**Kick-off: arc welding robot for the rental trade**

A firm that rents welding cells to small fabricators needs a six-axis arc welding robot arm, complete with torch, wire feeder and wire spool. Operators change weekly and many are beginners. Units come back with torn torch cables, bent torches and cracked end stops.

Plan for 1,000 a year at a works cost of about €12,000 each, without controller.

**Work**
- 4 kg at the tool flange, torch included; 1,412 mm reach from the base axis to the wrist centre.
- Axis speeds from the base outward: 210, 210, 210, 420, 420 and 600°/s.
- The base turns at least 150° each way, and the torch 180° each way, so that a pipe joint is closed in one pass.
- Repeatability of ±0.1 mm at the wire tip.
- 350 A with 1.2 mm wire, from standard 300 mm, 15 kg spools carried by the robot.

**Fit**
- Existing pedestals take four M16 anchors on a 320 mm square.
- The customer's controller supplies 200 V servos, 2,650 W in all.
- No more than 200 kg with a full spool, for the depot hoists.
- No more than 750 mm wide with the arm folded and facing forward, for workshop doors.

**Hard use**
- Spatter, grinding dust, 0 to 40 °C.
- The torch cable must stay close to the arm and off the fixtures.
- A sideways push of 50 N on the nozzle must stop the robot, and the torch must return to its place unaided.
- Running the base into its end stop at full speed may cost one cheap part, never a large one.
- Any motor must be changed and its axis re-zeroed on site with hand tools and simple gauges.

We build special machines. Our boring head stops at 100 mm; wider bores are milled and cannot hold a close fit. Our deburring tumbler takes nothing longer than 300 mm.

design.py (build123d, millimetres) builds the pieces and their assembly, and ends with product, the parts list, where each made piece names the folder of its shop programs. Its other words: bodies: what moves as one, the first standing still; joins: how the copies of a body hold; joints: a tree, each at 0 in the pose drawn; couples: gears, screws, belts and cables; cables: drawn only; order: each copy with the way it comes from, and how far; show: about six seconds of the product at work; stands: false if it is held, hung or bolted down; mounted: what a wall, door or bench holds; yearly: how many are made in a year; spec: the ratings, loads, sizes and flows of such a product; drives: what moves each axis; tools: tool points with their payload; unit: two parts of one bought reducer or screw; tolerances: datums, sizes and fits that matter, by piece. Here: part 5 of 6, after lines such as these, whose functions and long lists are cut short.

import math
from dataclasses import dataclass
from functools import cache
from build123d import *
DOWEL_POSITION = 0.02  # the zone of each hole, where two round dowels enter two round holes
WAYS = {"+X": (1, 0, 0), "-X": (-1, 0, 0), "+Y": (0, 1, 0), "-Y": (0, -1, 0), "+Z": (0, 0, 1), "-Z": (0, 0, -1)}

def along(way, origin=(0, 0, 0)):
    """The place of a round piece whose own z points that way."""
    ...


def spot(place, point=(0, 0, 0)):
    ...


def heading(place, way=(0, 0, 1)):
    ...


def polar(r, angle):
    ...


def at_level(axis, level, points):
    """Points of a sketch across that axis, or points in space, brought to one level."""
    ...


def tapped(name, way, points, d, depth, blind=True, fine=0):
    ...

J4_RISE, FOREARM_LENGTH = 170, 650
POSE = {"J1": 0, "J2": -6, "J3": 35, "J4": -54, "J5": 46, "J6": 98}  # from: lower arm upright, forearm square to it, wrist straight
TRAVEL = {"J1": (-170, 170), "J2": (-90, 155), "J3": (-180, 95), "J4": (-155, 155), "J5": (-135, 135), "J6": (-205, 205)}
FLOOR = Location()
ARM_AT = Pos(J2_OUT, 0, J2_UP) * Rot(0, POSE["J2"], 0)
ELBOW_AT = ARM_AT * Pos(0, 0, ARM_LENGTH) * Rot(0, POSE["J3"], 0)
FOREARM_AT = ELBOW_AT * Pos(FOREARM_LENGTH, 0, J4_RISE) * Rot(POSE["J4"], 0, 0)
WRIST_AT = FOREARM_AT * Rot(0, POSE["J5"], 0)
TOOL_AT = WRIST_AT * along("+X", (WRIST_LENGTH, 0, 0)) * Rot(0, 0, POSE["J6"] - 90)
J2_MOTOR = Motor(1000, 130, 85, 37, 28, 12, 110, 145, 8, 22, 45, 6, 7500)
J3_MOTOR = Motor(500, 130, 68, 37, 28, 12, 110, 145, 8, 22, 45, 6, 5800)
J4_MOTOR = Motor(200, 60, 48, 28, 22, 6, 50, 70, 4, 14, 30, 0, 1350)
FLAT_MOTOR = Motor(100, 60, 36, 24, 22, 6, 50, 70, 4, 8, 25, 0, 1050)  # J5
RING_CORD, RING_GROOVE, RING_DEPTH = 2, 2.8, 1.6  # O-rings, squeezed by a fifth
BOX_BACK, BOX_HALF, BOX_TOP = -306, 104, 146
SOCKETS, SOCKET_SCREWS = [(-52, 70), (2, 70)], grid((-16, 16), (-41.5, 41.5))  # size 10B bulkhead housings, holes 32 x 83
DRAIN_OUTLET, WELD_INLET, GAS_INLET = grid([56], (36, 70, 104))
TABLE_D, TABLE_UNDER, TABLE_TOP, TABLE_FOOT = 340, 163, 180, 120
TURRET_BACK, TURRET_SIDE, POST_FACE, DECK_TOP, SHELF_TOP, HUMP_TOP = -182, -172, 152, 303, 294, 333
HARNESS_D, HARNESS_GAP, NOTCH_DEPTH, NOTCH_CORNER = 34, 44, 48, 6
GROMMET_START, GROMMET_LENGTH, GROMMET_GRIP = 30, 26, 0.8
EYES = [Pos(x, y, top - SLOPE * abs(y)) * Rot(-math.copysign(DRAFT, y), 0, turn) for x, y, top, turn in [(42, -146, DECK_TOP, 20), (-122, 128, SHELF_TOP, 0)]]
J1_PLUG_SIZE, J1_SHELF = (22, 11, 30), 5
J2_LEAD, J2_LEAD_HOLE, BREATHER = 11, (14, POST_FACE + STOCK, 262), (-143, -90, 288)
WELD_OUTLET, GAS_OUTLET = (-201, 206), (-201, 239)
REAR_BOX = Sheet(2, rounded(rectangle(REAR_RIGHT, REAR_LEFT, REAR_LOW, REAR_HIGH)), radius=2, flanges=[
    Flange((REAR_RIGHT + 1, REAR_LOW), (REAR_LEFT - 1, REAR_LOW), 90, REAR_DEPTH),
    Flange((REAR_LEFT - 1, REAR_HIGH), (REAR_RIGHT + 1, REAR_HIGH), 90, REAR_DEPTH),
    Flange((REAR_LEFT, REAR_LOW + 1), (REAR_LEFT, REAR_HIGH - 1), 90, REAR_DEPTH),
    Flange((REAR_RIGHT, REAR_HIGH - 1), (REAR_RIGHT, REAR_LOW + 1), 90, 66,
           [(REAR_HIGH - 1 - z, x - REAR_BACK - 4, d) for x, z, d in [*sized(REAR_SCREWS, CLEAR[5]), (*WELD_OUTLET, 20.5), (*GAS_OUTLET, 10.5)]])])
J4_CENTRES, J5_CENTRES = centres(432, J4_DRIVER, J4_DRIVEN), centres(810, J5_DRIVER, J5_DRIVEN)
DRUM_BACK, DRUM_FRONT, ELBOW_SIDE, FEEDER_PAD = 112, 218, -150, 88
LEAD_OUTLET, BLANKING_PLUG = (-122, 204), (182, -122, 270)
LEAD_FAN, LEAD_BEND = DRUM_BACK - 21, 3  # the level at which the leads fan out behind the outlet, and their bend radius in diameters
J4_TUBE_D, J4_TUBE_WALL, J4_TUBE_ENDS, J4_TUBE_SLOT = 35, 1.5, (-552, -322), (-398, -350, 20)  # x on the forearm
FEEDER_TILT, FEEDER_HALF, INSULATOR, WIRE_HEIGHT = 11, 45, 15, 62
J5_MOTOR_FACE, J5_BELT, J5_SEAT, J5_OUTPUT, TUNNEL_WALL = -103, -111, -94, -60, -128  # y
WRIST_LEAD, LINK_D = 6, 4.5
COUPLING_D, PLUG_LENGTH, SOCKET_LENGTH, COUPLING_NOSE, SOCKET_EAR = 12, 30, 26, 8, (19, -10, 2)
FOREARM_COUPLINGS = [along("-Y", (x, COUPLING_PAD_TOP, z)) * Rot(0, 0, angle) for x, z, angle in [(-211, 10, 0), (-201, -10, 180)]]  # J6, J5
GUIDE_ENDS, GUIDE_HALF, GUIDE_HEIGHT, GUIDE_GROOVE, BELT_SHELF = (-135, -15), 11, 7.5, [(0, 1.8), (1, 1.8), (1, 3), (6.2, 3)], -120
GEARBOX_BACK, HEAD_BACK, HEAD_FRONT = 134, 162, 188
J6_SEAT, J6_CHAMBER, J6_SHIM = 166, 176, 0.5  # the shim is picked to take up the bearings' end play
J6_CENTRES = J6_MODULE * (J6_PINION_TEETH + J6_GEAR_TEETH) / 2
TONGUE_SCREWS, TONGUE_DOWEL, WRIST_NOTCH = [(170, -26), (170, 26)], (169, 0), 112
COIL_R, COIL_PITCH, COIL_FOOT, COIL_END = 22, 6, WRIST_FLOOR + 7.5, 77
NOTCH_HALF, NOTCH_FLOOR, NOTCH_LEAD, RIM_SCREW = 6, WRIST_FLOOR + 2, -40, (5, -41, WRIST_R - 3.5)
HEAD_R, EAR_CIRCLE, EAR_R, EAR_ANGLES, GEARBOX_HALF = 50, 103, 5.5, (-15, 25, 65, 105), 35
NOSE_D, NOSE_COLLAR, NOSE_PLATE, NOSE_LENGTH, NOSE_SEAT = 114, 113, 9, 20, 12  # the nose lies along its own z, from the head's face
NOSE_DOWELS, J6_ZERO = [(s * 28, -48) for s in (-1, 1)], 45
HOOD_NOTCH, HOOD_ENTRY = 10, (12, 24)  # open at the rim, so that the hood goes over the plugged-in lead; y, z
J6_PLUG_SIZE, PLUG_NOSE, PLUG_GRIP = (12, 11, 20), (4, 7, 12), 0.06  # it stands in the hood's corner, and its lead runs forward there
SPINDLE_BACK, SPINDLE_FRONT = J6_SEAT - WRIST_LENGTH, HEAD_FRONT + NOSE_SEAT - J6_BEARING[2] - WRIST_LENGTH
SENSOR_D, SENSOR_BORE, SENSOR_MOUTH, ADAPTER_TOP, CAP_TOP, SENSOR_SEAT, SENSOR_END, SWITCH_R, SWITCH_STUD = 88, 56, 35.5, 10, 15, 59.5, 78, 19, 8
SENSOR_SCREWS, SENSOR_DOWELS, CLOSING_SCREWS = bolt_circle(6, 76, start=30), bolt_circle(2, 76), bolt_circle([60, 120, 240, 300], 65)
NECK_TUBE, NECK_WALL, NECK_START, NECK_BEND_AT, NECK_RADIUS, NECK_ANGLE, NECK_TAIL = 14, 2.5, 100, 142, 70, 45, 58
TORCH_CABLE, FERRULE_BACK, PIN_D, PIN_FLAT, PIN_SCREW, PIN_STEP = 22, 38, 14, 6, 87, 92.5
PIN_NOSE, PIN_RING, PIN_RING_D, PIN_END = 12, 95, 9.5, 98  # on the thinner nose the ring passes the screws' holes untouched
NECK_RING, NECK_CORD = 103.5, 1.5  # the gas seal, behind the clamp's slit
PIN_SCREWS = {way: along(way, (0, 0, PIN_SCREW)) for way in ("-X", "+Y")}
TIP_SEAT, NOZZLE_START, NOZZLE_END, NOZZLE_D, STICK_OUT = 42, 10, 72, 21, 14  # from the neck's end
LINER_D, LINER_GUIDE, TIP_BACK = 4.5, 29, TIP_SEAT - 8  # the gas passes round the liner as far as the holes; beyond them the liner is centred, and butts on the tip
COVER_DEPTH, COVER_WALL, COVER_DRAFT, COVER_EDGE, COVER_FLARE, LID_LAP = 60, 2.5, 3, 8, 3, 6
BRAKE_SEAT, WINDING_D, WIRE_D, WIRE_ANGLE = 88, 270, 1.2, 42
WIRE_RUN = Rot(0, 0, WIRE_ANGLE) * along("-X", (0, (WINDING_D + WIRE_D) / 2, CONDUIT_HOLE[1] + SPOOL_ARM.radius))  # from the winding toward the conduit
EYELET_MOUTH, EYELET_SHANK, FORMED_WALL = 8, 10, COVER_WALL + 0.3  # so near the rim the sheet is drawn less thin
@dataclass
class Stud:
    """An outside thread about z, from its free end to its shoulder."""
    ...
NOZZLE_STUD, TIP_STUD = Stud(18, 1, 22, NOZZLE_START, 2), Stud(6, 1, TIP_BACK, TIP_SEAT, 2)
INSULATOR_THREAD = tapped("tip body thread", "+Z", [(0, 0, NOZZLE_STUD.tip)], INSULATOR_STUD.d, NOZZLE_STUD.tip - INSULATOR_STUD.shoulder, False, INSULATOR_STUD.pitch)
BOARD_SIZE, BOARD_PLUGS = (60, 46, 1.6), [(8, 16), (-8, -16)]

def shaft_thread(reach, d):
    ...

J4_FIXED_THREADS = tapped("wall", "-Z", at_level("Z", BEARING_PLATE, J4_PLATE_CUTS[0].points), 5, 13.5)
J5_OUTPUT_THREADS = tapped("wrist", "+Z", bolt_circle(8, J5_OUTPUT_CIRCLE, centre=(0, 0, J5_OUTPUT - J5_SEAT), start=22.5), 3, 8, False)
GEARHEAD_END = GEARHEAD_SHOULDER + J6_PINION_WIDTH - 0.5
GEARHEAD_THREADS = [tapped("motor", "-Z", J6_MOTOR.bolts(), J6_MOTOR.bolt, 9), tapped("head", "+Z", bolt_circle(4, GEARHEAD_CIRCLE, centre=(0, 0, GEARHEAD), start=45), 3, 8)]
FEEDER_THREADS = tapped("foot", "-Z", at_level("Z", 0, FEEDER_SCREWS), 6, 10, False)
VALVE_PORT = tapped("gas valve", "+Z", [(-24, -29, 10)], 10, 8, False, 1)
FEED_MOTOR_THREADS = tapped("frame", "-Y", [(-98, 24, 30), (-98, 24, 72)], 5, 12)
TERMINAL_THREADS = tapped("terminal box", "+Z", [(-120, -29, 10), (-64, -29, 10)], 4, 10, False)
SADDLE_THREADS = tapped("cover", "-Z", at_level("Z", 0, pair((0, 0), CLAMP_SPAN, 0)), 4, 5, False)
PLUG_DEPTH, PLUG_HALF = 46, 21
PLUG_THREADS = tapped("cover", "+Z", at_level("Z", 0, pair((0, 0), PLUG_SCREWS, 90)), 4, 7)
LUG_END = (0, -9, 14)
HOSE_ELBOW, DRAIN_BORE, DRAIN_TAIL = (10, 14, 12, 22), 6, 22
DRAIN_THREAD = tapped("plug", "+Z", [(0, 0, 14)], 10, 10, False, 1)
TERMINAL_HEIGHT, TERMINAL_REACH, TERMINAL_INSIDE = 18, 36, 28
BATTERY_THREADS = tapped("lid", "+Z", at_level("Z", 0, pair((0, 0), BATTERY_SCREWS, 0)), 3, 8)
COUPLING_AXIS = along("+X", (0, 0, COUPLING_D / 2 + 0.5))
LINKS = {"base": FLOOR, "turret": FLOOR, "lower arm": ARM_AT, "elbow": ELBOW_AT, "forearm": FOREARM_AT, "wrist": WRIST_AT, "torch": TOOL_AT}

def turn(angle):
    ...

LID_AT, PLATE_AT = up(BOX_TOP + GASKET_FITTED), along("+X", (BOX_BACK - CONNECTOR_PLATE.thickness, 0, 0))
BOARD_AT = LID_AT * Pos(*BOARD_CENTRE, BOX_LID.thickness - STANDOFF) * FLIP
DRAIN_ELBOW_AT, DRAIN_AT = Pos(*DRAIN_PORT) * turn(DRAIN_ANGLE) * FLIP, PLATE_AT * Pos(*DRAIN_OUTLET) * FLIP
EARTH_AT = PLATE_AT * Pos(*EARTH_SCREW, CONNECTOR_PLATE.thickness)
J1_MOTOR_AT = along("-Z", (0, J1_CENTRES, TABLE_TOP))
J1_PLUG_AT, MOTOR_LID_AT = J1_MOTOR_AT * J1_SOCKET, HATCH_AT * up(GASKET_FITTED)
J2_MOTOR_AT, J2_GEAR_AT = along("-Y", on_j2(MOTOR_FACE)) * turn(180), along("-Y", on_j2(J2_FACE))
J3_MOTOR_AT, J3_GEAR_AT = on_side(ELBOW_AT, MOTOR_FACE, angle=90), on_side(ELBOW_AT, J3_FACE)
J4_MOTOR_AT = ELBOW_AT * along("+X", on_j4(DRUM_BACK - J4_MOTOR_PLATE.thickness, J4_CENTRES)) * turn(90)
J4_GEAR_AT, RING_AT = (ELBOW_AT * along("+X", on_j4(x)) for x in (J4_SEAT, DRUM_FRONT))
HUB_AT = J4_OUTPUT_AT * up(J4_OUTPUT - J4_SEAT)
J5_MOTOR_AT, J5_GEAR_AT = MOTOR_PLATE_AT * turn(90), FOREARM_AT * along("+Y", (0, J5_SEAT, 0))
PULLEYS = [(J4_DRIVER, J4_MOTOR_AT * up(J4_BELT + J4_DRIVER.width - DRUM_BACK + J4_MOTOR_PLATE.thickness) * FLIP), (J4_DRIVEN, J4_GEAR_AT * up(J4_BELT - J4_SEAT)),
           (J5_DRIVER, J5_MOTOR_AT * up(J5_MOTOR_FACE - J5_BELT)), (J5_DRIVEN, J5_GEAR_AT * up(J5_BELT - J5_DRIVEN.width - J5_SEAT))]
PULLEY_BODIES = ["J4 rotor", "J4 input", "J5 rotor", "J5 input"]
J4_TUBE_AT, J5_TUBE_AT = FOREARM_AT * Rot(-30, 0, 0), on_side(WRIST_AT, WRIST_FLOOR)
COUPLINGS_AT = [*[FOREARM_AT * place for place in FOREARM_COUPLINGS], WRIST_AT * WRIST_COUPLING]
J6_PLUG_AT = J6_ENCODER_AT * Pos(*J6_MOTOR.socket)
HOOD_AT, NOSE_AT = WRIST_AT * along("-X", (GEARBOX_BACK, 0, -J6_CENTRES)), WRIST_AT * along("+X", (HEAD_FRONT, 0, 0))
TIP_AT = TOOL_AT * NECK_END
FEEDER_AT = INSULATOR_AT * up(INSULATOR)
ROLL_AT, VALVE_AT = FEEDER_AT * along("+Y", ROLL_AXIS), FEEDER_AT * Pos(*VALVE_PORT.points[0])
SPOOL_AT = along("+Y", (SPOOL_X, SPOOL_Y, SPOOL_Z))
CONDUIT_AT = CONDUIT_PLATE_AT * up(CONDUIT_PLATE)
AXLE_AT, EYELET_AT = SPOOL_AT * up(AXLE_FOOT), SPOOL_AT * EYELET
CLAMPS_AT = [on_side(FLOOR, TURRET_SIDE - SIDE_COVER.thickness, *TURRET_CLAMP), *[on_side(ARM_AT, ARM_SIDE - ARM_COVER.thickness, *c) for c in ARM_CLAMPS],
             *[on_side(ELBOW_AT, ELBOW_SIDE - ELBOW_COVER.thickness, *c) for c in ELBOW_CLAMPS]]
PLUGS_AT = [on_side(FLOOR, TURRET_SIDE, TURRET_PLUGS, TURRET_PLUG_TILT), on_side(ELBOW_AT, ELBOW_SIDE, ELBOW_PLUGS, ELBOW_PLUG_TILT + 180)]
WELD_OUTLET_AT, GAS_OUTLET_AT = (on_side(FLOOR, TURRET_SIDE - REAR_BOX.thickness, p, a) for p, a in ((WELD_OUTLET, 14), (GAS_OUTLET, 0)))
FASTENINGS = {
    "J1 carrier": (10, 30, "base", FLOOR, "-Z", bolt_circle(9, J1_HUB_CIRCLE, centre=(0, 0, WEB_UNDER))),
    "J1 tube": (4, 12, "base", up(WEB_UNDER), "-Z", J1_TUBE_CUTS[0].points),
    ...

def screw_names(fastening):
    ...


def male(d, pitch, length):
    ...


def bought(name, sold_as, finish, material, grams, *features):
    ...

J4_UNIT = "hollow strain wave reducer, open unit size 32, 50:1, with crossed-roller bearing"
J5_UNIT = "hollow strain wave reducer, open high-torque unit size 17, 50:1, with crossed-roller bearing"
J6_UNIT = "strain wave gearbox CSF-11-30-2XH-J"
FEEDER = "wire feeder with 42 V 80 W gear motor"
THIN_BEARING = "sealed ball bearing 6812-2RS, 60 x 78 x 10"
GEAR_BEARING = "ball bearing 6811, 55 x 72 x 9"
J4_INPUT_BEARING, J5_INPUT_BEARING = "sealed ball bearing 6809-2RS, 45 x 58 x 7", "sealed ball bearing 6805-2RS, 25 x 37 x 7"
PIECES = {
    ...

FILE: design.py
    **bought("J4 circular spline", J4_UNIT, "steel", "steel", 1400, J4_FIXED_THREADS),
    **bought("J4 flexspline", J4_UNIT, "steel", "steel", 1100),
    **bought("J4 wave generator", J4_UNIT, "blackened steel", "steel", 700),
    **bought("J5 circular spline", J5_UNIT, "steel", "steel", 340),
    **bought("J5 flexspline", J5_UNIT, "steel", "steel", 230, J5_OUTPUT_THREADS),
    **bought("J5 wave generator", J5_UNIT, "blackened steel", "steel", 130),
    **bought("J6 gearhead case", J6_UNIT, "aluminium", "aluminium", 100, *GEARHEAD_THREADS),
    **bought("J6 gearhead shaft", J6_UNIT, "steel", "steel", 45, shaft_thread(GEARHEAD_END, 4)),
    **bought("J6 wave generator", J6_UNIT, "blackened steel", "steel", 35),
    **bought("J6 bearing outer", THIN_BEARING, "steel", "steel", 55),
    **bought("J6 bearing inner", THIN_BEARING, "steel", "steel", 50),
    **bought("J1 bearing outer", GEAR_BEARING, "steel", "steel", 45),
    **bought("J1 bearing inner", GEAR_BEARING, "steel", "steel", 38),
    **bought("J4 bearing outer", J4_INPUT_BEARING, "steel", "steel", 22),
    **bought("J4 bearing inner", J4_INPUT_BEARING, "steel", "steel", 18),
    **bought("J5 bearing outer", J5_INPUT_BEARING, "steel", "steel", 12),
    **bought("J5 bearing inner", J5_INPUT_BEARING, "steel", "steel", 10),
    **bought("J1 preload washer", "wave washer for a 72 bearing, 3 free", "blackened steel", "spring steel", 3),
    **bought("J4 preload washer", "wave washer for a 58 bearing, 2.5 free", "blackened steel", "spring steel", 2),
    **bought("J5 preload washer", "wave washer for a 37 bearing, 2 free", "blackened steel", "spring steel", 1),
    **bought("J6 shim", "bearing shim 72 x 77.8, 0.3 to 0.7", "steel", "steel", 3),
    **bought("J4 belt", "toothed belt 432-3M-9", "black rubber", "rubber CR", 10),
    **bought("J5 belt", "toothed belt 810-3M-6", "black rubber", "rubber CR", 12),
    **bought("J1 seal", "lip seal 45 x 58 x 7 NBR", "black rubber", "rubber NBR", 13),
    **bought("J4 seal", "lip seal 85 x 105 x 10 NBR", "black rubber", "rubber NBR", 50),
    **bought("J5 seal", "lip seal 64 x 80 x 5 NBR", "black rubber", "rubber NBR", 14),
    **bought("J6 seal", "lip seal 60 x 72 x 6 NBR", "black rubber", "rubber NBR", 14),
    **bought("End washer M6", "washer DIN 440 M6", "zinc steel", "steel", 5),
    **bought("Wide washer M4", "washer DIN 9021 M4", "zinc steel", "steel", 1),
    **bought("End washer M4", "mudguard washer 4.3 x 25 x 1.5", "zinc steel", "steel", 6),
    **bought("Washer M10", "hardened washer 10.5 x 20 x 2, 300 HV", "zinc steel", "steel", 4),
    **bought("Washer M14", "hardened washer 15 x 28 x 2.5, 300 HV", "zinc steel", "steel", 9),
    **bought("Spring pin", "spring pin ISO 8752 3 x 10", "blackened steel", "spring steel", 0.4),
    **bought("J1 plug", "keyed angled servo motor plug with gasket, 12 poles, 250 V 15 A", "black plastic", "PBT-GF30", 14),
    **bought("J6 plug", "keyed angled servo motor plug with gasket, 12 poles, 250 V 3 A", "black plastic", "PBT-GF30", 5),
    **bought("Lead plug", "keyed push-pull cable plug, 12 across, 12 poles, 250 V 3 A", "black plastic", "PBT-GF30", 6),
    **bought("Lead socket", "keyed push-pull cable socket with fixing ear, 12 poles, 250 V 3 A", "black plastic", "PBT-GF30", 5),
    **bought("J5 liner", "PTFE tube 13 x 15", "white plastic", "PTFE", 7),
    **bought("Nozzle insulator", "nozzle insulator for a 350 A torch, M12x1 in M18x1, alumina, to 1500 C", "white ceramic", "ceramic", 12, NOZZLE_STUD, INSULATOR_THREAD),
    **bought("Neck sleeve", "glass-silicone sleeving 14 x 1, 4 kV, 250 C", "black rubber", "silicone", 9),
    **bought("Base socket", "keyed heavy-duty connector, bulkhead housing 10B with 42-pole insert, 250 V 10 A", "grey paint", "aluminium", 190),
    **bought("Earth lug", "angled ring terminal M4 for 2.5 mm2", "tin", "copper", 3),
    **bought("Welding socket", "insulated welding panel socket 35-50, 400 A", "black plastic", "PA6-GF30", 70, male(20, 1.5, 14)),
    **bought("Bulkhead fitting", "bulkhead quick coupling M10x1", "brass", "brass", 70, male(10, 1, 11)),
    **bought("Welding terminal", "insulated right-angle feed-through terminal M20x1.5, 400 A, for two 50 mm2 leads", "black plastic", "PA6-GF30", 140, male(20, 1.5, 14)),
    **bought("Gas elbow", "elbow hose union M10x1", "brass", "brass", 30, male(10, 1, 8)),
    **bought("Drain elbow", "elbow union M10x1 for grease hose, 6 bore", "brass", "brass", 25, male(10, 1, 8)),
    **bought("Drain union", "bulkhead hose union M10x1 with female port, 6 bore", "brass", "brass", 28, male(10, 1, 11), DRAIN_THREAD),
    **bought("Lock nut M20", "gland lock nut M20x1.5", "brass", "brass", 8, tapped("nut", "+Z", [(0, 0, 5)], 20, 5, False, 1.5)),
    **bought("Plug block", "keyed multipole plug block with M4 inserts, 250 V 16 A", "black plastic", "PA6-GF30", 110, PLUG_THREADS),
    **bought("Battery pack", "encoder battery pack 3.6 V, three ER6 primary cells, fused, with keyed plug", "dark grey plastic", "ABS", 75, BATTERY_THREADS),
    **bought("Lifting eye", "eye bolt DIN 580 M10", "zinc steel", "steel", 95, male(10, 1.5, 17)),
    **bought("Stop pad", "urethane buffer 22 x 12 with M6 stud", "#d9c23c plastic", "TPU", 9, male(6, 1, 10)),
    **bought("J3 pad", "urethane buffer 22 x 30 with M6 stud", "#d9c23c plastic", "TPU", 17, male(6, 1, 10)),
    **bought("J5 pad", "urethane buffer 22 x 22 with M6 stud", "#d9c23c plastic", "TPU", 13, male(6, 1, 10)),
    **bought("Grease plug", "screw plug DIN 908 M10x1 with sealing ring", "blackened steel", "steel", 8, male(10, 1, 8)),
    **bought("Cable clamp", "two-hole cable strap 32 x 26", "zinc steel", "steel", 20),
    **bought("Harness saddle", "conduit saddle 34 with M4 inserts", "black plastic", "PA6", 9, SADDLE_THREADS),
    **bought("Breather cap", "push-in breather cap for a 25 hole", "#b5562a plastic", "TPE", 14),
    **bought("Hole plug", "sealing plug for an 11 hole", "black rubber", "rubber EPDM", 1),
    **bought("Thumb screw", "knurled thumb screw DIN 464 M6x12", "zinc steel", "steel", 28, male(6, 1, 12)),
    **bought("Edge bush", "nylon end bushing for 35 x 1.5 conduit", "black plastic", "PA6", 1),
    **bought("Spindle bush", "nylon end bushing for a 40 bore", "black plastic", "PA6", 1.5),
    **bought("Slot edging", "nylon edge strip for 1.5 sheet", "black plastic", "PA6", 0.4),
    **bought("Hood grommet", "slit slide-in grommet for a 10 notch", "black rubber", "rubber EPDM", 2),
    **bought("Grommet", "cable bushing for a 25 hole", "black rubber", "rubber EPDM", 3),
    **bought("J2 grommet", "slit sealing grommet for an 11 cable in a 25 hole", "black rubber", "rubber EPDM", 6),
    **bought("Wrist grommet", "slit slide-in grommet for a 12 notch", "black rubber", "rubber EPDM", 1.5),
    **bought("Blanking plug", "blanking plug for a 25 hole", "black rubber", "rubber EPDM", 7),
    **bought("Shock switch", "plunger switch M4, normally closed, opens at 0.3, 8 overtravel, 24 V 20 mA", "steel", "stainless steel 304", 5, male(4, 0.7, SWITCH_STUD)),
    **bought("Torch cable plug", "power pin 14 with two flats and insulated ferrule, crimped on the 350 A coaxial torch cable", "brass", "brass", 55),
    **bought("Feeder frame", FEEDER, "dark grey paint", "aluminium", 1500, FEEDER_THREADS, VALVE_PORT, TERMINAL_THREADS),
    **bought("Feeder motor", FEEDER, "black paint", "steel", 2100, FEED_MOTOR_THREADS),
    **bought("Terminal box", "terminal box of the wire feeder", "light grey plastic", "PC", 90),
    **bought("Gas valve", "gas solenoid valve M10x1, 24 V 6 W", "#1c2f45 plastic", "brass", 150, male(10, 1, 7)),
    **bought("Feed roll", FEEDER, "steel", "steel", 130),
    **bought("Wire eyelet", "bell-mouthed wire guide eyelet M10x1, polished alumina", "white ceramic", "ceramic", 12, Stud(10, 1, EYELET_SHANK, 0)),
    **bought("Spacer ring", "steel spacer 11 x 18 x 2.5", "zinc steel", "steel", 3),
    **bought("Brake lining", "friction washer 20.5 x 40 x 2", "brown plastic", "phenolic laminate", 3),
    **bought("Drive pin", "nylon dowel pin 8 x 20", "white plastic", "PA6", 1.1),
    **bought("Wire spool", "plastic spool S300 with 15 kg of 1.2 welding wire", "copper", "steel", 15700),
    **{f"O-ring {d}": {"bought": f"ORING {d}x{RING_CORD}"} for d in (45, 50, 72, 100, 112, 120, 156, 178)},
    **{name: {"bought": size} for name, size in [("Dowel 8x20", "ISO2338 8x20"), ("Dowel 5x12", "ISO2338 5x12"), ("Dowel 4x16", "ISO2338 4x16"), ("Neck screw", "ISO4026 M5x6"),
                                                 ("Seat ball", "BALL 6"), ("Neck ring", f"ORING {NECK_TUBE}x{NECK_CORD}"), ("Nut M4", "ISO10511 M4"),
                                                 ("Pin screw", "ISO4026 M6x8"), ("Pin ring", f"ORING {PIN_RING_D}x{NECK_CORD}"),
                                                 ("Lock nut M10", "ISO4035 M10x1"), ("Standoff", "STANDOFF M3x10"), ("Friction washer", "NYLON M12"),
                                                 ("Washer M6", "ISO7089 M6"), ("Washer M12", "ISO7089 M12"), ("Brake nut", "ISO7040 M12")]},
    **{f"Screw M{d}x{length}": {"bought": f"ISO4762 M{d}x{length}", "finish": "blackened steel"} for d, length, *_ in FASTENINGS.values()},
}


def named(*names):
    """Copies by name; a piece's name alone stands for its first copy."""
    return [name if name.rpartition("-")[2].isdigit() else f"{name}-1" for name in names]


def several(name, *numbers):
    return [f"{name}-{k}" for k in numbers]


def motor_case(name):
    return [f"{name} {part}" for part in ("stator", "brake", "encoder")]


TURRET_WASHERS, J3_WASHERS, J2_WASHERS = several("Washer M10", *range(1, 9)), several("Washer M10", *range(9, 15)), several("Washer M14", *range(1, 7))
SCISSOR_SPRINGS = several("Scissor spring", 1, 2, 3, 4)
FEEDER_CASE, BALLS = ["Feeder frame", "Feeder motor"], several("Seat ball", *range(1, 7))
BODIES = {
    "base": ["Base"],
    "turret": ["Turntable", "Turret", "J1 reducer case", "J1 seal", *several("Dowel 8x20", 1, 2), *motor_case("J1"), "O-ring 72", "Side cover", "Rear box", "Welding terminal", "Gas elbow",
               "Lock nut M20-2", *several("Lock nut M10", 2, 3, 5), "Plug block", *several("Lifting eye", 1, 2), *motor_case("J2"), "O-ring 112", "J2 reducer case", "J2 grommet",
               "Spool post", "Spool head", "Spool arm", "Spool cover", "Axle flange", "Spool axle", "Brake lining", "Friction washer", "Brake spring", "Washer M12", "Brake nut",
               "Bulkhead fitting-2", "Spool lid", "Thumb screw", "Breather cap", "Cable clamp", *several("Grease plug", 1, 2, 6), "O-ring 178", "O-ring 156", "Motor lid",
               "Conduit plate", *several("Wide washer M4", 1, 2, 3, 4), *several("Nut M4", 1, 2, 3, 4), *several("Spacer ring", 1, 2, 3, 4), *TURRET_WASHERS,
               "J1 bearing outer", "J1 preload washer", "J1 plug", "Hatch gasket", "Wire eyelet", "Harness grommet"],
    "lower arm": ["Lower arm", "Arm cover", "J2 reducer carrier", "J3 reducer carrier", "O-ring 72-2", "O-ring 50", *several("Cable clamp", 2, 3), "Stop pad", "J3 pad", "Harness saddle",
                  *several("Grease plug", 3, 4), *several("Dowel 8x20", 3, 4), *J2_WASHERS, *J3_WASHERS],
    "elbow": ["Elbow housing", "Elbow cover", "Belt cover", "Front ring", "J4 seal", "J3 reducer case", "O-ring 120", *motor_case("J3"), "O-ring 112-2", *motor_case("J4"), "J4 circular spline",
              "J4 belt", "Plug block-2", "Blanking plug", "Grommet", "Feeder bracket", "Feeder insulator", *FEEDER_CASE, "Terminal box", "Gas valve", *several("Cable clamp", 4, 5), "Grease plug-5",
              *several("Washer M6", 1, 2, 3, 4), "J4 motor plate", "J4 bearing plate", "J4 bearing outer", "Hole plug-3", "Harness grommet-2"],
    "forearm": ["Forearm", "Forearm cover", "J4 flexspline", "J4 hub", "J4 cable tube", "Dowel 5x12", "Motor plate", *motor_case("Flat"), "J5 circular spline", "J5 belt", "J5 pad",
                *several("Hole plug", 1, 2), *several("Edge bush", 1, 2), "Slot edging", "J4 bearing outer-2", "J4 preload washer", "J5 bearing plate", "J5 bearing outer", "Lead guide",
                "J5 seal", *several("Lead socket", 1, 2), *several("Lead plug", 1, 2)],
    "wrist": ["Wrist arm", "Wrist cover", "Wrist head", "Wrist nose", "Motor hood", "Hood grommet", "J5 flexspline", *motor_case("J6"), "J6 gearhead case", *several("J6 bearing outer", 1, 2),
              "J6 seal", "J6 shim", *several("Dowel 5x12", 2, 4, 5), "J5 bearing outer-2", "J5 preload washer", "J5 cable tube", "J6 plug",
              "J5 liner", "Lead socket-3", "Lead plug-3", "Wrist grommet"],
    "torch": ["J6 spindle", *several("J6 bearing inner", 1, 2), "Dowel 5x12-3", "Sensor cap", "Sensor housing", "Sensor plunger", "Sensor spring", *several("Shock switch", 1, 2), *BALLS,
              "Torch holder", "Torch cable plug", "Neck screw", "Torch neck", "Torch boot", "Tip body", "Contact tip", "Nozzle insulator", "Nozzle",
              "Tool adapter", *several("Dowel 4x16", 1, 2), "Sensor bush", "Neck ring", "Neck sleeve", "Neck jacket", "Spindle bush", "Pin ring", *several("Pin screw", 1, 2)],
    "J1 rotor": ["J1 rotor", "J1 pinion", "End washer M6"],
    "J1 centre gear": ["J1 centre gear", "J1 bearing inner"],
    "J2 rotor": ["J2 rotor", "J2 input gear"],
    "J3 rotor": ["J3 rotor", "J3 input gear"],
    "J4 rotor": ["J4 rotor", "J4 motor pulley"],
    "J4 input": ["J4 wave generator", "J4 pulley", *several("J4 bearing inner", 1, 2)],
    "J5 rotor": ["Flat rotor", "J5 motor pulley"],
    "J5 input": ["J5 wave generator", "J5 pulley", *several("J5 bearing inner", 1, 2)],
    "J6 rotor": ["J6 rotor", "J6 wave generator"],
    "J6 pinion": ["J6 gearhead shaft", "J6 pinion", "Scissor gear", *SCISSOR_SPRINGS, "Spring pin", "End washer M4"],
    "feed roll": ["Feed roll"],
    "spool": ["Spool hub", "Wire spool", "Ring nut", "Drive pin"],
}


def hinge(name, on, place, moves=None, **more):
    travel = {"range": [end - POSE[name] for end in TRAVEL[name]]} if name in TRAVEL else {}
    return {"name": name, "type": "hinge", "on": on, "moves": moves or name, "at": spot(place), "axis": heading(place), **travel, **more}


def axes(*angles):
    return dict(zip(POSE, angles))


def put(place, way, travel, *names):
    return {"put": [n if n[0] == "@" else named(n)[0] for n in names], "from": heading(place, WAYS[way]), "travel": travel}


def fasten(fastening, travel=0):
    _, length, _, place, way, _ = FASTENINGS[fastening]
    return put(place, way, travel or length + 1, *screw_names(fastening))


def group(name, first, *steps):
    return {"group": name, "steps": [{"put": named(*first)}, *steps]}


def moves(place, *legs):
    """Straight moves along a link's own axes."""
    return [tuple(Vector(spot(place, leg)) - Vector(spot(place))) for leg in legs]


def whole_motor(name):
    return [*motor_case(name), f"{name} rotor"]


def bearing(axis, k):
    return [f"{axis} bearing {ring}-{k}" for ring in ("outer", "inner")]


def fit_pulley(k, name):
    way = "+Z" if k == 2 else "-Z"
    return [put(PULLEYS[k][1], way, 30, name), fasten(f"{PULLEY_BODIES[k]} clamp", 30)]


def wave_unit(axis, place, pulley, *steps):
    return group(f"{axis} reducer", [f"{axis} {part}" for part in ("circular spline", "flexspline", "wave generator")],
                 put(place, "-Z", 45, *bearing(axis, 1)), put(place, "-Z", 50, f"{axis} bearing plate"), *fit_pulley(pulley, f"{axis} pulley"), put(place, "+Z", 10, *bearing(axis, 2)), *steps)


def ringed(name, parts, ring, *steps):
    return group(name, parts, {"put": named(ring), "in_place": "threaded"}, *steps)  # the ring is stretched over the pilot into its groove


def fit_cycloid(axis, gear_at, motor_at, case_ring, ring, hub_ring):
    # The input gear is listed with its reducer; it is screwed to the motor first, and goes in and out with it
    return [ringed(f"{axis} reducer", [f"{axis} reducer case", f"{axis} reducer carrier", f"{axis} input gear"], case_ring), put(gear_at, "+Z", 130, f"@{axis} reducer"), fasten(f"{axis} case"),
            group(f"{axis} motor", whole_motor(axis), put(motor_at, "+Z", 60, ring)), put(motor_at, "-Z", 70, f"@{axis} motor"), fasten(f"{axis} motor"), fasten(f"{axis} input"),
            put(gear_at, "+Z", 10, hub_ring)]


def plug_in(k):
    return {"put": [f"Lead plug-{k}"], "path": moves(COUPLINGS_AT[k - 1], (-COUPLING_NOSE - 1, 0, 0), (0, 0, 50))}


def fit_clamp(k):
    return [put(CLAMPS_AT[k - 1], "+Z", 30, f"Cable clamp-{k}"), fasten(f"clamp {k}")]


ORDER = [
    {"put": ["Base-1"]},
    put(FLOOR, "+Z", 115, "Stop pin"), put(FLOOR, "-Z", 15, "Drain elbow"),
    group("turret", ["Turntable"],
          put(FLOOR, "-Z", 60, "J1 seal"), put(FLOOR, "-Z", 60, "J1 preload washer"), put(FLOOR, "+Z", 20, *several("Grease plug", 1, 6), *several("Dowel 8x20", 1, 2)),
          ringed("J1 reducer", ["J1 reducer case", "J1 reducer carrier", "J1 centre gear"], "O-ring 178", put(FLOOR, "+Z", 15, *bearing("J1", 1))),
          put(FLOOR, "-Z", 70, "@J1 reducer"), fasten("J1 case"), put(FLOOR, "-Z", 10, "O-ring 100"),
          put(FLOOR, "+Z", 30, "Turret"), put(FLOOR, "-Z", 10, *TURRET_WASHERS), fasten("turret"),
          *[put(eye, "+Z", 20, f"Lifting eye-{k + 1}") for k, eye in enumerate(EYES)]),
    put(FLOOR, "+Z", 110, "@turret"), fasten("J1 carrier"),
    group("J1 tube", ["J1 cable tube"], put(FLOOR, "+Z", 130, "O-ring 45")), put(FLOOR, "-Z", 190, "@J1 tube"), fasten("J1 tube"),
    group("J1 motor", whole_motor("J1"), put(J1_MOTOR_AT, "+Z", 50, "O-ring 72"), put(J1_MOTOR_AT, "+Z", 40, "J1 pinion"), put(J1_MOTOR_AT, "+Z", 10, "End washer M6"), fasten("J1 pinion")),
    put(FLOOR, "+Z", 200, "@J1 motor"), fasten("J1 motor", 165), *[put(FLOOR, "+Z", 45, name) for name in ("J1 plug", "Hatch gasket", "Motor lid")], fasten("motor lid"),
    *fit_cycloid("J2", J2_GEAR_AT, J2_MOTOR_AT, "O-ring 156", "O-ring 112-1", "O-ring 72-2"),
    put(FLOOR, "+Z", 15, "Grease plug-2", "Breather cap"), put(FLOOR, "+Y", 15, "J2 grommet"),
    put(ARM_AT, "-Y", 15, "Dowel 8x20-3"), put(ARM_AT, "-Y", 30, "Lower arm"), put(ARM_AT, "-Y", 30, *J2_WASHERS), fasten("J2 hub"),
    put(ARM_AT, "+X", 15, "Stop pad", "J3 pad"),
    group("elbow", ["Elbow housing"],
          *fit_cycloid("J3", J3_GEAR_AT, J3_MOTOR_AT, "O-ring 120", "O-ring 112-2", "O-ring 50"),
          put(ELBOW_AT, "-X", 15, "Grease plug-5", "Grommet"), put(ELBOW_AT, "+Z", 15, "Blanking plug"),
          put(ELBOW_AT, "+X", 15, "Hole plug-3"), fasten("lobe"), put(ELBOW_AT, "-Y", 15, "Dowel 8x20-4")),
    put(ELBOW_AT, "+Y", 90, "@elbow"), put(ARM_AT, "-Y", 30, *J3_WASHERS), fasten("J3 hub"), put(ARM_AT, "-Y", 10, *several("Grease plug", 3, 4)),
    wave_unit("J4", J4_GEAR_AT, 1, group("J4 hub", ["J4 hub"], put(HUB_AT, "+Z", 10, "Dowel 5x12"), put(HUB_AT, "-Z", 15, "J4 preload washer")),
              put(HUB_AT, "+Z", 15, "@J4 hub"), fasten("J4 output"), put(HUB_AT, "+Z", 160, "J4 cable tube"),
              put(HUB_AT, "-Z", 10, "Edge bush"), put(HUB_AT, "+Z", 10, "Edge bush-2"), put(J4_TUBE_AT, "-Y", 10, "Slot edging")),
    put(ELBOW_AT, "+X", 130, "@J4 reducer"), fasten("J4 reducer"),
    group("front ring", ["Front ring"], put(RING_AT, "+Z", 15, "J4 seal")), put(RING_AT, "+Z", 125, "@front ring"), fasten("front ring"),
    group("J4 motor", whole_motor("J4"), *fit_pulley(0, "J4 motor pulley"), put(J4_MOTOR_AT, "+Z", 35, "J4 motor plate"), fasten("J4 motor")),
    put(ELBOW_AT, "-X", 35, "@J4 motor"), {"put": ["J4 belt-1"], "in_place": "threaded"}, fasten("J4 motor plate"),
    put(ELBOW_AT, "-X", 25, "Belt cover"), fasten("belt cover"),
    put(ELBOW_AT, "+X", 95, "Forearm"), fasten("J4 hub", 100), put(ELBOW_AT, "+X", 30, *several("Hole plug", 1, 2)), put(FOREARM_AT, "+Y", 15, "J5 pad"),
    {"put": ["Lead guide-1"], "path": moves(FOREARM_AT, (-110, 0, 0), (0, -20, 0))}, fasten("lead guide"), {"put": ["J5 belt-1"], "in_place": "threaded"},
    wave_unit("J5", J5_GEAR_AT, 3),
    put(FOREARM_AT, "+Y", 70, "@J5 reducer"), fasten("J5 reducer"), put(FOREARM_AT, "+Y", 20, "J5 seal"),
    group("J5 motor", whole_motor("Flat"), put(J5_MOTOR_AT, "+Z", 30, "Motor plate"), fasten("J5 motor"), *fit_pulley(2, "J5 motor pulley")),
    put(FOREARM_AT, "-Y", 130, "@J5 motor"), fasten("motor plate", 45), fasten("belt port", 15),
    put(FOREARM_AT, "-Y", 50, *several("Lead socket", 1, 2)), fasten("forearm sockets", 50), plug_in(1), plug_in(2),

    group("wrist arm", ["Wrist arm"], put(WRIST_AT, "-Y", 15, "J5 preload washer"), fasten("wrist rim", 12)), put(WRIST_AT, "+Y", 20, "@wrist arm"),
    group("J5 tube", ["J5 cable tube"], put(WRIST_AT, "+Y", 80, "J5 liner")), put(WRIST_AT, "+Y", 90, "@J5 tube"), fasten("J5 output"),
    put(WRIST_AT, "+Y", 25, "Lead socket-3", "Wrist grommet"), fasten("wrist socket", 25), plug_in(3),
    group("wrist head", ["Wrist head"],
          put(WRIST_AT, "-Y", 10, "Dowel 5x12-2"), put(WRIST_AT, "+X", 10, *several("Dowel 5x12", 4, 5)), put(WRIST_AT, "+X", 30, "J6 shim"),
          group("J6 drive", ["J6 gearhead case", "J6 gearhead shaft", "J6 wave generator"], put(WRIST_AT, "-X", 25, *whole_motor("J6")), fasten("J6 motor")),
          put(WRIST_AT, "-X", 60, "@J6 drive"), fasten("gearhead"),
          group("split pinion", ["J6 pinion"], put(WRIST_AT, "+X", 10, *SCISSOR_SPRINGS), put(WRIST_AT, "+X", 10, "Scissor gear"), put(WRIST_AT, "+X", 15, "Spring pin")),
          put(WRIST_AT, "+X", 15, "@split pinion"), put(WRIST_AT, "+X", 5, "End washer M4"), fasten("J6 pinion"),
          group("spindle", ["J6 spindle"], put(TOOL_AT, "-Z", 15, *bearing("J6", 1)), put(TOOL_AT, "+Z", 25, *bearing("J6", 2)),
                put(TOOL_AT, "+Z", 10, "Dowel 5x12-3")),
          put(WRIST_AT, "+X", 30, "@spindle"),
          group("nose", ["Wrist nose"], put(NOSE_AT, "-Z", 25, "J6 seal")), put(WRIST_AT, "+X", 35, "@nose"), fasten("nose"), fasten("ears")),
    put(WRIST_AT, "+Y", 50, "@wrist head"), fasten("tongue"), put(J6_PLUG_AT, "+X", 15, "J6 plug"),
    group("hood", ["Motor hood"], put(HOOD_AT, "-X", 12, "Hood grommet")), {"put": ["@hood"], "path": moves(WRIST_AT, (-76, 0, 0), (-26, 0, -4), (0, 0, -70))}, fasten("hood", 115),
    put(WRIST_AT, "+Y", 10, "Wrist cover"), fasten("wrist cover"),
    put(TOOL_AT, "+Z", 15, "Tool adapter"), fasten("tool"),
    group("shock sensor", ["Sensor housing"], put(TOOL_AT, "-Z", 55, *BALLS, *several("Dowel 4x16", 1, 2)),
          group("plunger", ["Torch holder"], put(TOOL_AT, "+Z", 30, "Neck ring"), *[put(TOOL_AT, "-Z", 35, name) for name in ("Sensor bush", "Sensor plunger")]),
          put(TOOL_AT, "-Z", 120, "@plunger"), put(TOOL_AT, "-Z", 120, "Sensor spring"),
          group("sensor cap", ["Sensor cap"], put(TOOL_AT, "+Z", 20, *several("Shock switch", 1, 2))), put(TOOL_AT, "-Z", 120, "@sensor cap"), fasten("sensor cap")),
    put(TOOL_AT, "+Z", 80, "@shock sensor"), fasten("sensor"),
    put(TOOL_AT, "-Z", 15, "Spindle bush"), ringed("power pin", ["Torch cable plug"], "Pin ring"), put(TOOL_AT, "-Z", 150, "@power pin"),
    *[put(TOOL_AT, way, 25, f"Pin screw-{k + 1}") for k, way in enumerate(PIN_SCREWS)],
    group("neck", ["Torch neck"], {"put": ["Neck sleeve-1"], "along": "Torch neck-1"}, {"put": ["Neck jacket-1"], "along": "Neck sleeve-1"}),
    put(TOOL_AT, "+Z", 32, "@neck"), put(TOOL_AT, "-X", 10, "Neck screw"), fasten("neck clamp", 25), {"put": ["Torch boot-1"], "along": "Neck jacket-1"},
    put(TIP_AT, "+Z", 18, "Tip body"), put(TIP_AT, "+Z", 10, "Contact tip"), put(TIP_AT, "+Z", 80, "Nozzle insulator"), put(TIP_AT, "+Z", 65, "Nozzle"),
    put(FOREARM_AT, "-Y", 10, "Forearm cover"), fasten("forearm cover"),
    put(ELBOW_AT, "-Y", 55, "Harness grommet-2"), put(FLOOR, "-Y", 55, "Harness grommet"),
    group("elbow cover", ["Elbow cover"], put(ELBOW_AT, "+Y", 10, "Plug block-2"), fasten("elbow plugs")), put(ELBOW_AT, "-Y", 55, "@elbow cover"), fasten("elbow cover"),
    group("arm cover", ["Arm cover"], put(ARM_AT, "+Y", 10, "Harness saddle"), fasten("saddle")), put(ARM_AT, "-Y", 45, "@arm cover"), fasten("arm cover"),
    group("side cover", ["Side cover"], put(FLOOR, "+Y", 10, "Plug block"), fasten("turret plugs"), fasten("cover spares")), put(FLOOR, "-Y", 55, "@side cover"), fasten("side cover"),
    group("rear box", ["Rear box"], put(FLOOR, "-Y", 20, "Welding terminal"), put(FLOOR, "+Y", 30, "Lock nut M20-2"), put(FLOOR, "-Y", 20, "Gas elbow"), put(FLOOR, "+Y", 10, "Lock nut M10-2")),
    put(FLOOR, "-Y", 20, "@rear box"), fasten("rear box"), fasten("turret spare"),
    group("connector plate", ["Connector plate"], put(FLOOR, "-X", 25, "Welding socket", "Bulkhead fitting", "Drain union"),
          put(FLOOR, "+X", 25, "Lock nut M20", *several("Lock nut M10", 1, 4)), put(FLOOR, "-X", 15, "Grease plug-7"),
          put(FLOOR, "-X", 20, *several("Base socket", 1, 2)), fasten("sockets"), put(FLOOR, "+X", 20, "Earth lug"), fasten("earth", 20)),
    put(FLOOR, "-X", 25, "@connector plate"), fasten("connector plate"),
    group("lid", ["Box lid"], put(FLOOR, "+Z", 12, *several("Standoff", 1, 2, 3, 4)), put(FLOOR, "-Z", 10, "Battery board", "Battery pack"), fasten("board"), fasten("battery")),
    put(FLOOR, "+Z", 10, "Box gasket"), {"put": ["@lid"], "path": [[0, 0, 26], [-130, 0, 0]]}, fasten("lid"),
    group("feeder", [*FEEDER_CASE, "Feed roll"], fasten("feeder motor"), put(FEEDER_AT, "+Z", 80, "Gas valve", "Terminal box"), fasten("terminal box", 50),
          put(FEEDER_AT, "-Z", 10, "Feeder insulator"), put(FEEDER_AT, "-Z", 15, *several("Washer M6", 1, 2, 3, 4)), fasten("feeder"),
          put(FEEDER_AT, "-Z", 10, "Feeder bracket"), fasten("insulator")),
    put(ELBOW_AT, "+Z", 30, "@feeder"), fasten("bracket"),
    group("spool stand", ["Spool head"], put(FLOOR, "-Z", 10, "Spool post"),
          put(FLOOR, "+Y", 10, "Spool arm"),
          group("conduit plate", ["Conduit plate"], put(CONDUIT_AT, "+Z", 15, "Bulkhead fitting-2"), put(CONDUIT_AT, "-Z", 10, "Lock nut M10-3")), put(CONDUIT_AT, "+Z", 15, "@conduit plate"),
          put(CONDUIT_AT, "+Z", 10, *several("Wide washer M4", 1, 2, 3, 4)), fasten("conduit plate"), put(CONDUIT_AT, "-Z", 10, *several("Nut M4", 1, 2, 3, 4)),
          group("spool cover", ["Spool cover"], put(EYELET_AT, "-Z", 15, "Wire eyelet"), put(EYELET_AT, "+Z", 12, "Lock nut M10-5")),
          put(FLOOR, "+Y", 100, "@spool cover"), put(FLOOR, "+Y", 100, *several("Spacer ring", 1, 2, 3, 4)),
          put(FLOOR, "+Y", 130, "Axle flange"), fasten("spool flange"), put(FLOOR, "+Y", 130, "Spool axle"), fasten("spool axle")),
    put(FLOOR, "+Y", 60, "@spool stand"), fasten("post", 60),
    group("spool hub", ["Spool hub"], put(FLOOR, "+Y", 10, "Drive pin")),
    *[put(FLOOR, "+Y", 135, name) for name in ("Brake lining", "@spool hub", "Friction washer", "Brake spring", "Washer M12", "Brake nut", "Wire spool", "Ring nut", "Spool lid", "Thumb screw")],
    *[step for k in (1, 2, 3, 4, 5) for step in fit_clamp(k)],
]


def via(body, *stations, place=None):
    """Stations (x, y, z, way) of a cable on a link. way: an axis, a vector, or an angle in the link's side view."""
    place = place or LINKS[body]
    vector = lambda way: WAYS[way] if isinstance(way, str) else way if isinstance(way, tuple) else (polar(1, way)[0], 0, polar(1, way)[1])
    return [[body, spot(place, s[:3]), heading(place, vector(s[3]))] for s in stations]


def cable(d, *runs, finish="black rubber"):
    return {"d": d, "finish": finish, "through": [station for run in runs for station in run]}


def into_motor(body, place, motor):
    return via(body, (*motor.socket, "-X"), place=place)


def from_elbow_fitting(body, place):
    *_, height, reach = HOSE_ELBOW
    return via(body, (reach, 0, height, "+X"), place=place)


def through_j1(inlet, low, angle, start=BOX_BACK + 10):
    """From the connector plate, along the floor and up the tube."""
    x, y = polar(11, angle)
    return [*via("base", (start, *inlet, "+X"), (-150, 2 * y, low, "+X"), (x - 48, y, low, "+X"), (x, y, low + 48, "+Z")), *via("turret", (*polar(11, angle + 45), TABLE_TOP, "+Z"))]


def from_turret_plugs(x, y, way="-Z"):
    return via("turret", (x, y, -PLUG_DEPTH, way), place=PLUGS_AT[0])


def elbow_lead(d, y, z, angle, *runs):
    """From the elbow's plugs through the grommet, at that place in its bore, and at once aside at that angle: with J3 right back, the lower arm stands close behind the outlet."""
    r, in_bore = LEAD_BEND * d, (LEAD_OUTLET[0] + y, LEAD_OUTLET[1] + z)
    bend = ELBOW_AT * along("-X", (LEAD_FAN + r, *in_bore)) * turn(-angle) * Pos(r, 0, 0)
    return cable(d, via("elbow", (-z - 8, -PLUG_HALF, ELBOW_SIDE - LEAD_OUTLET[0] - y, "-Y"), place=PLUGS_AT[1]),
                 via("elbow", (DRUM_BACK + 9, *in_bore, "-X")), via("elbow", *coiled(0, 0, 0, r, 90, 0.25), place=bend), *runs)


def through_j4(r, angle, end):
    return [*via("elbow", (J4_TUBE_ENDS[0] + FOREARM_LENGTH - 4, polar(r, angle)[0], J4_RISE + polar(r, angle)[1], "+X")), *via("forearm", (end, *polar(r, angle), "+X"))]


def at_coupling(body, k, x):
    return via(body, (0, 0, x, "+Z"), place=COUPLINGS_AT[k] * COUPLING_AXIS)


def coiled(x, y, z, r, end, turns, pitch=0):
    """Stations that wind clockwise in a link's side view, sinking to y, as far as the angle end."""
    return [(x + polar(r, end + a)[0], y + pitch * a / 360, z + polar(r, end + a)[1], (polar(r, end + a)[1], -pitch / math.tau, -polar(r, end + a)[0]))
            for a in range(round(360 * turns), -1, -45)]


def up_the_arm(offset):
    """The way that the welding lead and the gas hose share, side by side, from clamp to clamp. They bow out across J3: 410 long or more, between clamps that come 380 apart at most."""
    beside = lambda body, *stations: via(body, *[(x + polar(offset, a - 90)[0], y, z + polar(offset, a - 90)[1], a) for x, y, z, a in stations])
    clamp = lambda body, k: via(body, *[(offset, y, 15, "+Y") for y in (-8, 8)], place=CLAMPS_AT[k])
    return [*beside("turret", (-57, -192, 212, -12), (40, -192, 196, 5)), *clamp("turret", 0),
            *beside("lower arm", (84, -192, -28, 88)), *clamp("lower arm", 1), *clamp("lower arm", 2),
            *beside("elbow", (16, -264, 2, 81)), *clamp("elbow", 3), *beside("elbow", (178, -169, 207, 90)), *clamp("elbow", 4)]


# The supplies are in the controller's cabinet and the welding source. They end at the base's two keyed sockets, its welding socket and its gas coupling.
#   200 V, one servo amplifier for each motor, A rated / peak: J1 4.4 / 13, J2 9 / 27, J3 4 / 12, J4 1.5 / 4.6, J5 and J6 0.9 / 2.8. Power socket, with earth;
#     1.5 mm2 to J1 and J2, 0.75 to J3, 0.3 to the wrist. J2 and J3 are wound for 5000 rpm.
#     A phase of J2 takes three of the socket's 10 A contacts, one of J1 or J3 two; in the plug block, a phase of J2 takes two of 16 A.
#   24 V 3 A, one relay output for each brake: J1 0.4 A, J2 and J3 0.8 A, J4, J5 and J6 0.3 A. Power socket.
#   5 V 1 A, with a serial line for each encoder. Signal socket. When it is off, the 3.6 V pack keeps the encoders' count through the battery board.
#   42 V 5 A from the welding source's feeder driver, 24 V 0.25 A from its gas valve output. Signal socket.
#   24 V 20 mA, the stop chain: the shock switches, in series with the stop buttons of cabinet and pendant, drop the amplifiers' contactor, the brakes and the welding source's enable.
#   350 A at 36 V, 50 mm2, from the welding socket by feeder, torch cable, holder and neck to the contact tip; it returns by the work's own lead.
# Earth comes by the power socket: to the lug on the connector plate, and with each motor's lead to its frame, which is screwed to bare metal of its link.
# The turret's plug block hands on to J1, J2 and the arm's harness, the elbow's to all the rest. One hybrid lead takes phases, brake and encoder to each motor.
# A wrist lead has ETFE cores: four of 0.3 mm2 (1.2 across), two of 0.2 (1.0) and three screened pairs of 0.1 (0.7), which fill under half of the 4.8 inside its sheath.
# The arm's harness is a fabric sleeve over loose leads, none over 9 thick. From the saddle to the elbow's plug it is 600 long, for 571 at the widest.
# The lower arm sweeps the room behind the elbow's cable box, so welding lead and gas hose arch over the box and come down to the feeder inboard of the arm.
# From the J4 tube to the spindle the torch cable is 505 long, for 488 with the wrist straight; as J5 bends, the rest bows out beside the forearm.
HOSE, U_TURN, HARNESS_END = "#3c4248 rubber", 20.5, (PLUG_HALF, GROMMET_START + GROMMET_LENGTH - 8)
CABLES = [
    cable(14, through_j1(SOCKETS[0], 18, -90), via("turret", (48, -46, 248, (3, -3, 0))), from_turret_plugs(-10, 10, "+Z")),  # power
    cable(10, through_j1((SOCKETS[1][0], 56), 16, 0), via("turret", (62, -10, 234, (3, -2, 0))), from_turret_plugs(-10, -10, "+Z")),  # signals
    cable(14, through_j1(WELD_INLET, 18, 90), via("turret", (-58, -14, 236, (-4, -3, 0)), (-152, -88, 226, (-4, -1, 0)), (WELD_OUTLET[0], TURRET_SIDE - REAR_BOX.thickness + TERMINAL_INSIDE, WELD_OUTLET[1], "-Y"))),  # welding current
    cable(8, through_j1(GAS_INLET, 25, 180, BOX_BACK + 7), via("turret", (-50, -42, 244, (-4, -3, 0)), (-160, -104, 242, (-4, -1, 0)), (GAS_OUTLET[0], -166, GAS_OUTLET[1], "-Y")), finish=HOSE),  # gas
    cable(3, via("base", (-235, -30, -12, "-Z"), (-235, -6, -42, "+Y"), place=LID_AT), via("base", (*BOARD_PLUGS[0], BOARD_SIZE[2], "-Z"), place=BOARD_AT)),  # battery
    cable(3, via("base", (*BOARD_PLUGS[1], BOARD_SIZE[2], "+Z"), place=BOARD_AT), via("base", (BOX_BACK + 10, SOCKETS[1][0], 90, "-X"))),  # encoder back-up
    cable(3, via("base", (BOX_BACK + 10, SOCKETS[0][0], 92, "+X"), (BOX_BACK + 29, -38.5, 93.5, "+Y")), via("base", (*LUG_END, "-Z"), place=EARTH_AT), finish="green plastic"),  # earth
    cable(9, from_turret_plugs(10, 10), via("turret", (76, -56, 266, (-3, 4, 1)), (35, 16, 298, (0, 6, 1))), via("turret", (7, 0, J1_PLUG_SIZE[2] / 2, "-Z"), place=J1_PLUG_AT)),
    cable(J2_LEAD, from_turret_plugs(10, -10), via("turret", (104, -20, 240, (-1, 3, 0)), (54, 66, 256, (-1, 6, 1)), *[(J2_LEAD_HOLE[0], y, J2_LEAD_HOLE[2], "+Y") for y in (146, 158)],
                                             (14, 196, 300, "+Z"), (50, 182, 385, "+Z")), into_motor("turret", J2_MOTOR_AT, J2_MOTOR)),
    cable(HARNESS_D, via("turret", *[(x, 0, -NOTCH_DEPTH / 2, "+X") for x in HARNESS_END], place=PLUGS_AT[0]),  # the arm's harness
          via("lower arm", (22, -145, -2, 82), (-16, -145, 170, 90), (-16, -145, 220, 90), (-36, -142, 432, 90), (0, -196, 572, 50)),
          via("elbow", *[(x, 0, -NOTCH_DEPTH / 2, "-X") for x in HARNESS_END[::-1]], place=PLUGS_AT[1]), finish="#26292b rubber"),
    elbow_lead(9, -0.6, -5.1, -40, via("elbow", (62, 0, 118, "+Y"), (24, 128, 112, (-2, 3, -1))), into_motor("elbow", J3_MOTOR_AT, J3_MOTOR)),
    elbow_lead(WRIST_LEAD, -1.3, 7.3, 45, via("elbow", (86, -60, 244, (-1, 4, 0)), (40, 90, 240, (-1, 4, 0))), into_motor("elbow", J4_MOTOR_AT, J4_MOTOR)),
    elbow_lead(7, -6.8, 1, 100, via("elbow", (94, -109, 262, (0, 4, 1)), (50, -10, 258, (-4, 3, 0)), (-100, 48, 232, (-4, 1, 0))), via("elbow", (-95, 58, 92, "-Z"), place=FEEDER_AT)),  # feeder motor
    elbow_lead(3, -6.6, -5.6, -90, via("elbow", (94, -100, 148, (0, 2, -1)), (50, -52, 138, (-4, 1, 0))), via("elbow", (16, 0, 30, "-X"), place=VALVE_AT)),  # gas valve
    elbow_lead(WRIST_LEAD, 7.2, -1.8, -15, via("elbow", (64, -42, 180, (0, 3, -1))), through_j4(12.1, 168, -394),  # J5
          via("forearm", (-367, -27, 17, (2, -5, 6)), (-348, -53, 38, (5, -6, 0)), (-295, -94, 38, (7, -4, 0)),
              *coiled(*spot(FOREARM_COUPLINGS[1] * COUPLING_AXIS, (-U_TURN, 0, -PLUG_LENGTH)), U_TURN, -90, 0.5))),
    cable(WRIST_LEAD, at_coupling("forearm", 1, SOCKET_LENGTH),  # the J5 motor's flying lead, which goes in and out with it
          via("forearm", (-290, -88, 14, (-7, 3, 3)), (-324, -53, 30, (-1, 8, 0)), (FLAT_MOTOR.square / 7 - J5_CENTRES, -30, 25, (-3, 2, 0)))),
    elbow_lead(WRIST_LEAD, 6, 4.3, -5, via("elbow", (64, -40, 188, (0, 3, -1))), through_j4(12.1, 138, -398),  # J6, as far as the forearm's window
          via("forearm", (-367, -22, 24, (4, -1, 7)), (-340, -42, 38, (5, -6, -1)), (-295, -86, 30, (7, -3, -2))), at_coupling("forearm", 0, -PLUG_LENGTH)),
    cable(LINK_D, at_coupling("forearm", 0, SOCKET_LENGTH),  # its link, through the lead guide and the J5 tube; the turns go from 30 radius to 20
          via("forearm", *[(x, TUNNEL_WALL + 3.6, 0, "+X") for x in (GUIDE_ENDS[0], GUIDE_ENDS[1] + 3)], (-0.7, -119.7, 0, (1, 1, 0)), (4, -108.4, 0, "+Y")),
          via("wrist", (-1, -49, -3, (-1, 7, 0)), (-4, -41, -3, (-4, 7, 1)), (-12, -31, 3, (-2, 2, 3)), (-14, -27, 17, (1, 0, 4)), (-4, -28, 28, (14, -2, 6)),
              (16, -30, 24, (6, -1, -5)), (24, -31, 7, (1, 0, -12)), (15, -32, -16, (-7, 0, -7)), *coiled(0, COIL_FOOT, 0, COIL_R, COIL_END, 1.5, COIL_PITCH)), at_coupling("wrist", 2, -PLUG_LENGTH)),
    cable(WRIST_LEAD, at_coupling("wrist", 2, SOCKET_LENGTH),  # and on to its motor
          via("wrist", (105, -42, -6, (6, 1, -6)), *[(WRIST_NOTCH, NOTCH_LEAD, z, "-Z") for z in (-24, -32)], (118, -47, -64, (1, 0, -6)),
              (113, -30, -J6_CENTRES - HOOD_ENTRY[0], (-2, 6, -1)), (94, -17, -J6_CENTRES - 17, "-X")),
          via("wrist", (J6_PLUG_SIZE[0] - 4.5, 0, J6_PLUG_SIZE[2] / 2, "-Z"), place=J6_PLUG_AT)),
    elbow_lead(3, 0.5, 1.3, 35, via("elbow", (70, -26, 198, (0, 2, -1))), through_j4(12.5, 85, -318),  # shock switches, along the torch cable
          via("forearm", (-78, -7, 53, (6, 0, -1))), via("torch", (-15, 0, SPINDLE_BACK, "+Z"), (-14, 0, -5, "+Z"), (-SWITCH_R, 0, CAP_TOP - SWITCH_STUD, (-1, 0, 1)))),
    *[cable(2, via("torch", (-SWITCH_R, 0, CAP_TOP - SWITCH_STUD, (2, 2 * s, -1)), (0, 16 * s, 1, "+X"), (SWITCH_R, 0, CAP_TOP - SWITCH_STUD, (2, -2 * s, 1))))
      for s in (-1, 1)],  # on to the second switch, and back
    cable(LINER_D, via("torch", *[(0, 0, z, "+Z") for z in (FERRULE_BACK, NECK_BEND_AT)]),  # the torch cable's liner, on to the contact tip
          via("torch", (0, 0, -NECK_TAIL, "+Z"), (0, 0, TIP_BACK, "+Z"), place=TIP_AT), finish="steel"),
    cable(TORCH_CABLE, via("elbow", (14, 0, WIRE_HEIGHT, "+X"), place=FEEDER_AT), through_j4(4, -40, -322), via("forearm", (-80, 2, 42, (6, 0, -1))),
          via("torch", *[(0, 0, z, "+Z") for z in (SPINDLE_BACK, FERRULE_BACK)])),
    cable(18, via("turret", (TERMINAL_REACH, 0, TERMINAL_HEIGHT, "+X"), place=WELD_OUTLET_AT), up_the_arm(5),  # welding lead, in a spatter sleeve
          via("elbow", (150, -88, 346, (-3, 5, 0)), (10, -10, 300, (-6, 1, -3))), via("elbow", (-30, -3, WIRE_HEIGHT + 16, "-Z"), place=FEEDER_AT)),
    cable(8, from_elbow_fitting("turret", GAS_OUTLET_AT), up_the_arm(-9),  # gas hose
          via("elbow", (138, -96, 344, (-3, 5, 0)), (8, -24, 298, (-6, 1, -4))), via("elbow", (*polar(11, -30), 7, (*polar(1, 150), 0)), place=VALVE_AT), finish=HOSE),
    cable(12, via("turret", (0, 0, 52, "+Z"), place=CONDUIT_AT), via("turret", (-540, 246, 678, 172), (-645, 246, 680, 174), (-930, 200, 1010, 90)),  # wire conduit
          via("elbow", (-160, 0, WIRE_HEIGHT, "+X"), place=FEEDER_AT)),
    cable(WIRE_D, via("turret", (0, 0, 0, "+Z"), place=SPOOL_AT * WIRE_RUN), via("turret", (0, 0, COVER_WALL, "+Z"), place=EYELET_AT),
          via("turret", (0, 0, -11, "+Z"), place=CONDUIT_AT), finish="copper"),
    cable(WIRE_D, via("torch", (0, 0, TIP_BACK, "+Z"), (0, 0, NOZZLE_END + STICK_OUT, "+Z"), place=TIP_AT), finish="copper"),
    cable(10, from_elbow_fitting("base", DRAIN_ELBOW_AT), via("base", (-140, 66, 38, "-X")), via("base", (0, 0, -DRAIN_TAIL, "+Z"), place=DRAIN_AT), finish=HOSE),  # J1's old grease
]


def dowelled(face, centre, holes):
    """Two round dowel holes, reamed in one set-up and placed from the joint face and the main bore."""
    return {"general": "ISO 2768-mK", "datums": [face, centre], "features": [{"at": at, "size": "H7", "position": DOWEL_POSITION} for at in holes]}


TOLERANCES = {
    "Wrist head": dowelled((HEAD_FRONT, 2 - HEAD_R, 0), (J6_SEAT + 2, 0, 0), at_level("X", HEAD_FRONT - 2, NOSE_DOWELS)),
    "Wrist nose": dowelled((2 - HEAD_R, 0, 0), (0, 0, NOSE_SEAT - 2), at_level("Z", 2, NOSE_DOWELS)),
    **{piece: dowelled((*polar(SENSOR_D / 2 - 3, 15), face), (0, 0, inside), at_level("Z", inside, SENSOR_DOWELS))
       for piece, face, inside in [("Tool adapter", ADAPTER_TOP, 1), ("Sensor cap", CAP_TOP, CAP_TOP - 2), ("Sensor housing", CAP_TOP, CAP_TOP + 2)]},
}

product = {
    "name": "Six-axis hollow-wrist arc welding robot",
    "yearly": 1000,
    "pieces": PIECES,
    "tolerances": TOLERANCES,
    "bodies": {body: [*named(*names), *[n for f, row in FASTENINGS.items() if row[2] == body for n in screw_names(f)]] for body, names in BODIES.items()},
    "joins": [[*named(a, b), how] for a, b, how in [
        ("Spool post", "Spool head", "weld"),  # MAG fillet
        ("J4 cable tube", "J4 hub", "glue"),  # retaining compound
        *[(bush, "J4 cable tube", "glue") for bush in several("Edge bush", 1, 2)],
        ("Slot edging", "J4 cable tube", "glue"),
        ("J6 pinion", "J6 gearhead shaft", "glue"),  # retaining compound fills the play of bore and key
        ("Spring pin", "J6 pinion", "press"), ("J6 plug", "J6 encoder", "press"), ("J1 plug", "J1 encoder", "press"),
        ("Stop pin", "Base", "press"), ("J1 bearing inner", "J1 centre gear", "press"),
        ("J4 motor pulley", "J4 rotor", "clamp"), ("J4 pulley", "J4 wave generator", "clamp"), ("J5 motor pulley", "Flat rotor", "clamp"), ("J5 pulley", "J5 wave generator", "clamp"),
        ("Torch holder", "Sensor bush", "press"),  # knurled
        ("Sensor bush", "Sensor plunger", "glue"),  # epoxy, set in a gauge
        ("Spindle bush", "J6 spindle", "glue"), ("Torch holder", "Torch neck", "clamp"),
        ("Torch boot", "Neck jacket", "press"), ("Torch boot", "Sensor housing", "press"), *[(ball, "Sensor housing", "press") for ball in BALLS],
        ("J1 seal", "Turntable", "press"), ("J4 seal", "Front ring", "press"), ("J5 seal", "Forearm", "press"), ("J6 seal", "Wrist nose", "press"),
        ("J5 liner", "J5 cable tube", "press"), *[(f"Lead plug-{k}", f"Lead socket-{k}", "press") for k in (1, 2, 3)],
        ("Harness grommet", "Turret", "clamp"), ("Harness grommet-2", "Elbow housing", "clamp"),  # between the notch and its screwed cover
        ("Wrist grommet", "Wrist arm", "press"), ("J2 grommet", "Turret", "press"), ("Grommet", "Elbow housing", "press"), ("Blanking plug", "Elbow housing", "press"),
        ("Breather cap", "Turret", "press"), ("Hood grommet", "Motor hood", "press"), *[(plug, "Forearm", "press") for plug in several("Hole plug", 1, 2)],
        ("Hole plug-3", "Elbow housing", "press"),
        *[(ring, host, "press") for axis, host in (("J4", "J4 wave generator"), ("J5", "J5 wave generator"), ("J6", "J6 spindle")) for ring in several(f"{axis} bearing inner", 1, 2)],
        *[(f"Dowel 8x20-{k + 1}", host, "press") for k, host in enumerate(["Turntable", "Turntable", "J2 reducer carrier", "J3 reducer carrier"])], ("Drive pin", "Spool hub", "press"),
        *[(pin, "Sensor housing", "press") for pin in several("Dowel 4x16", 1, 2)],
        *[(f"Dowel 5x12-{k + 1}", host, "press") for k, host in enumerate(["J4 hub", "Wrist head", "J6 spindle", "Wrist head", "Wrist head"])],
        *[(post, "Box lid", "press") for post in several("Standoff", 1, 2, 3, 4)]]],
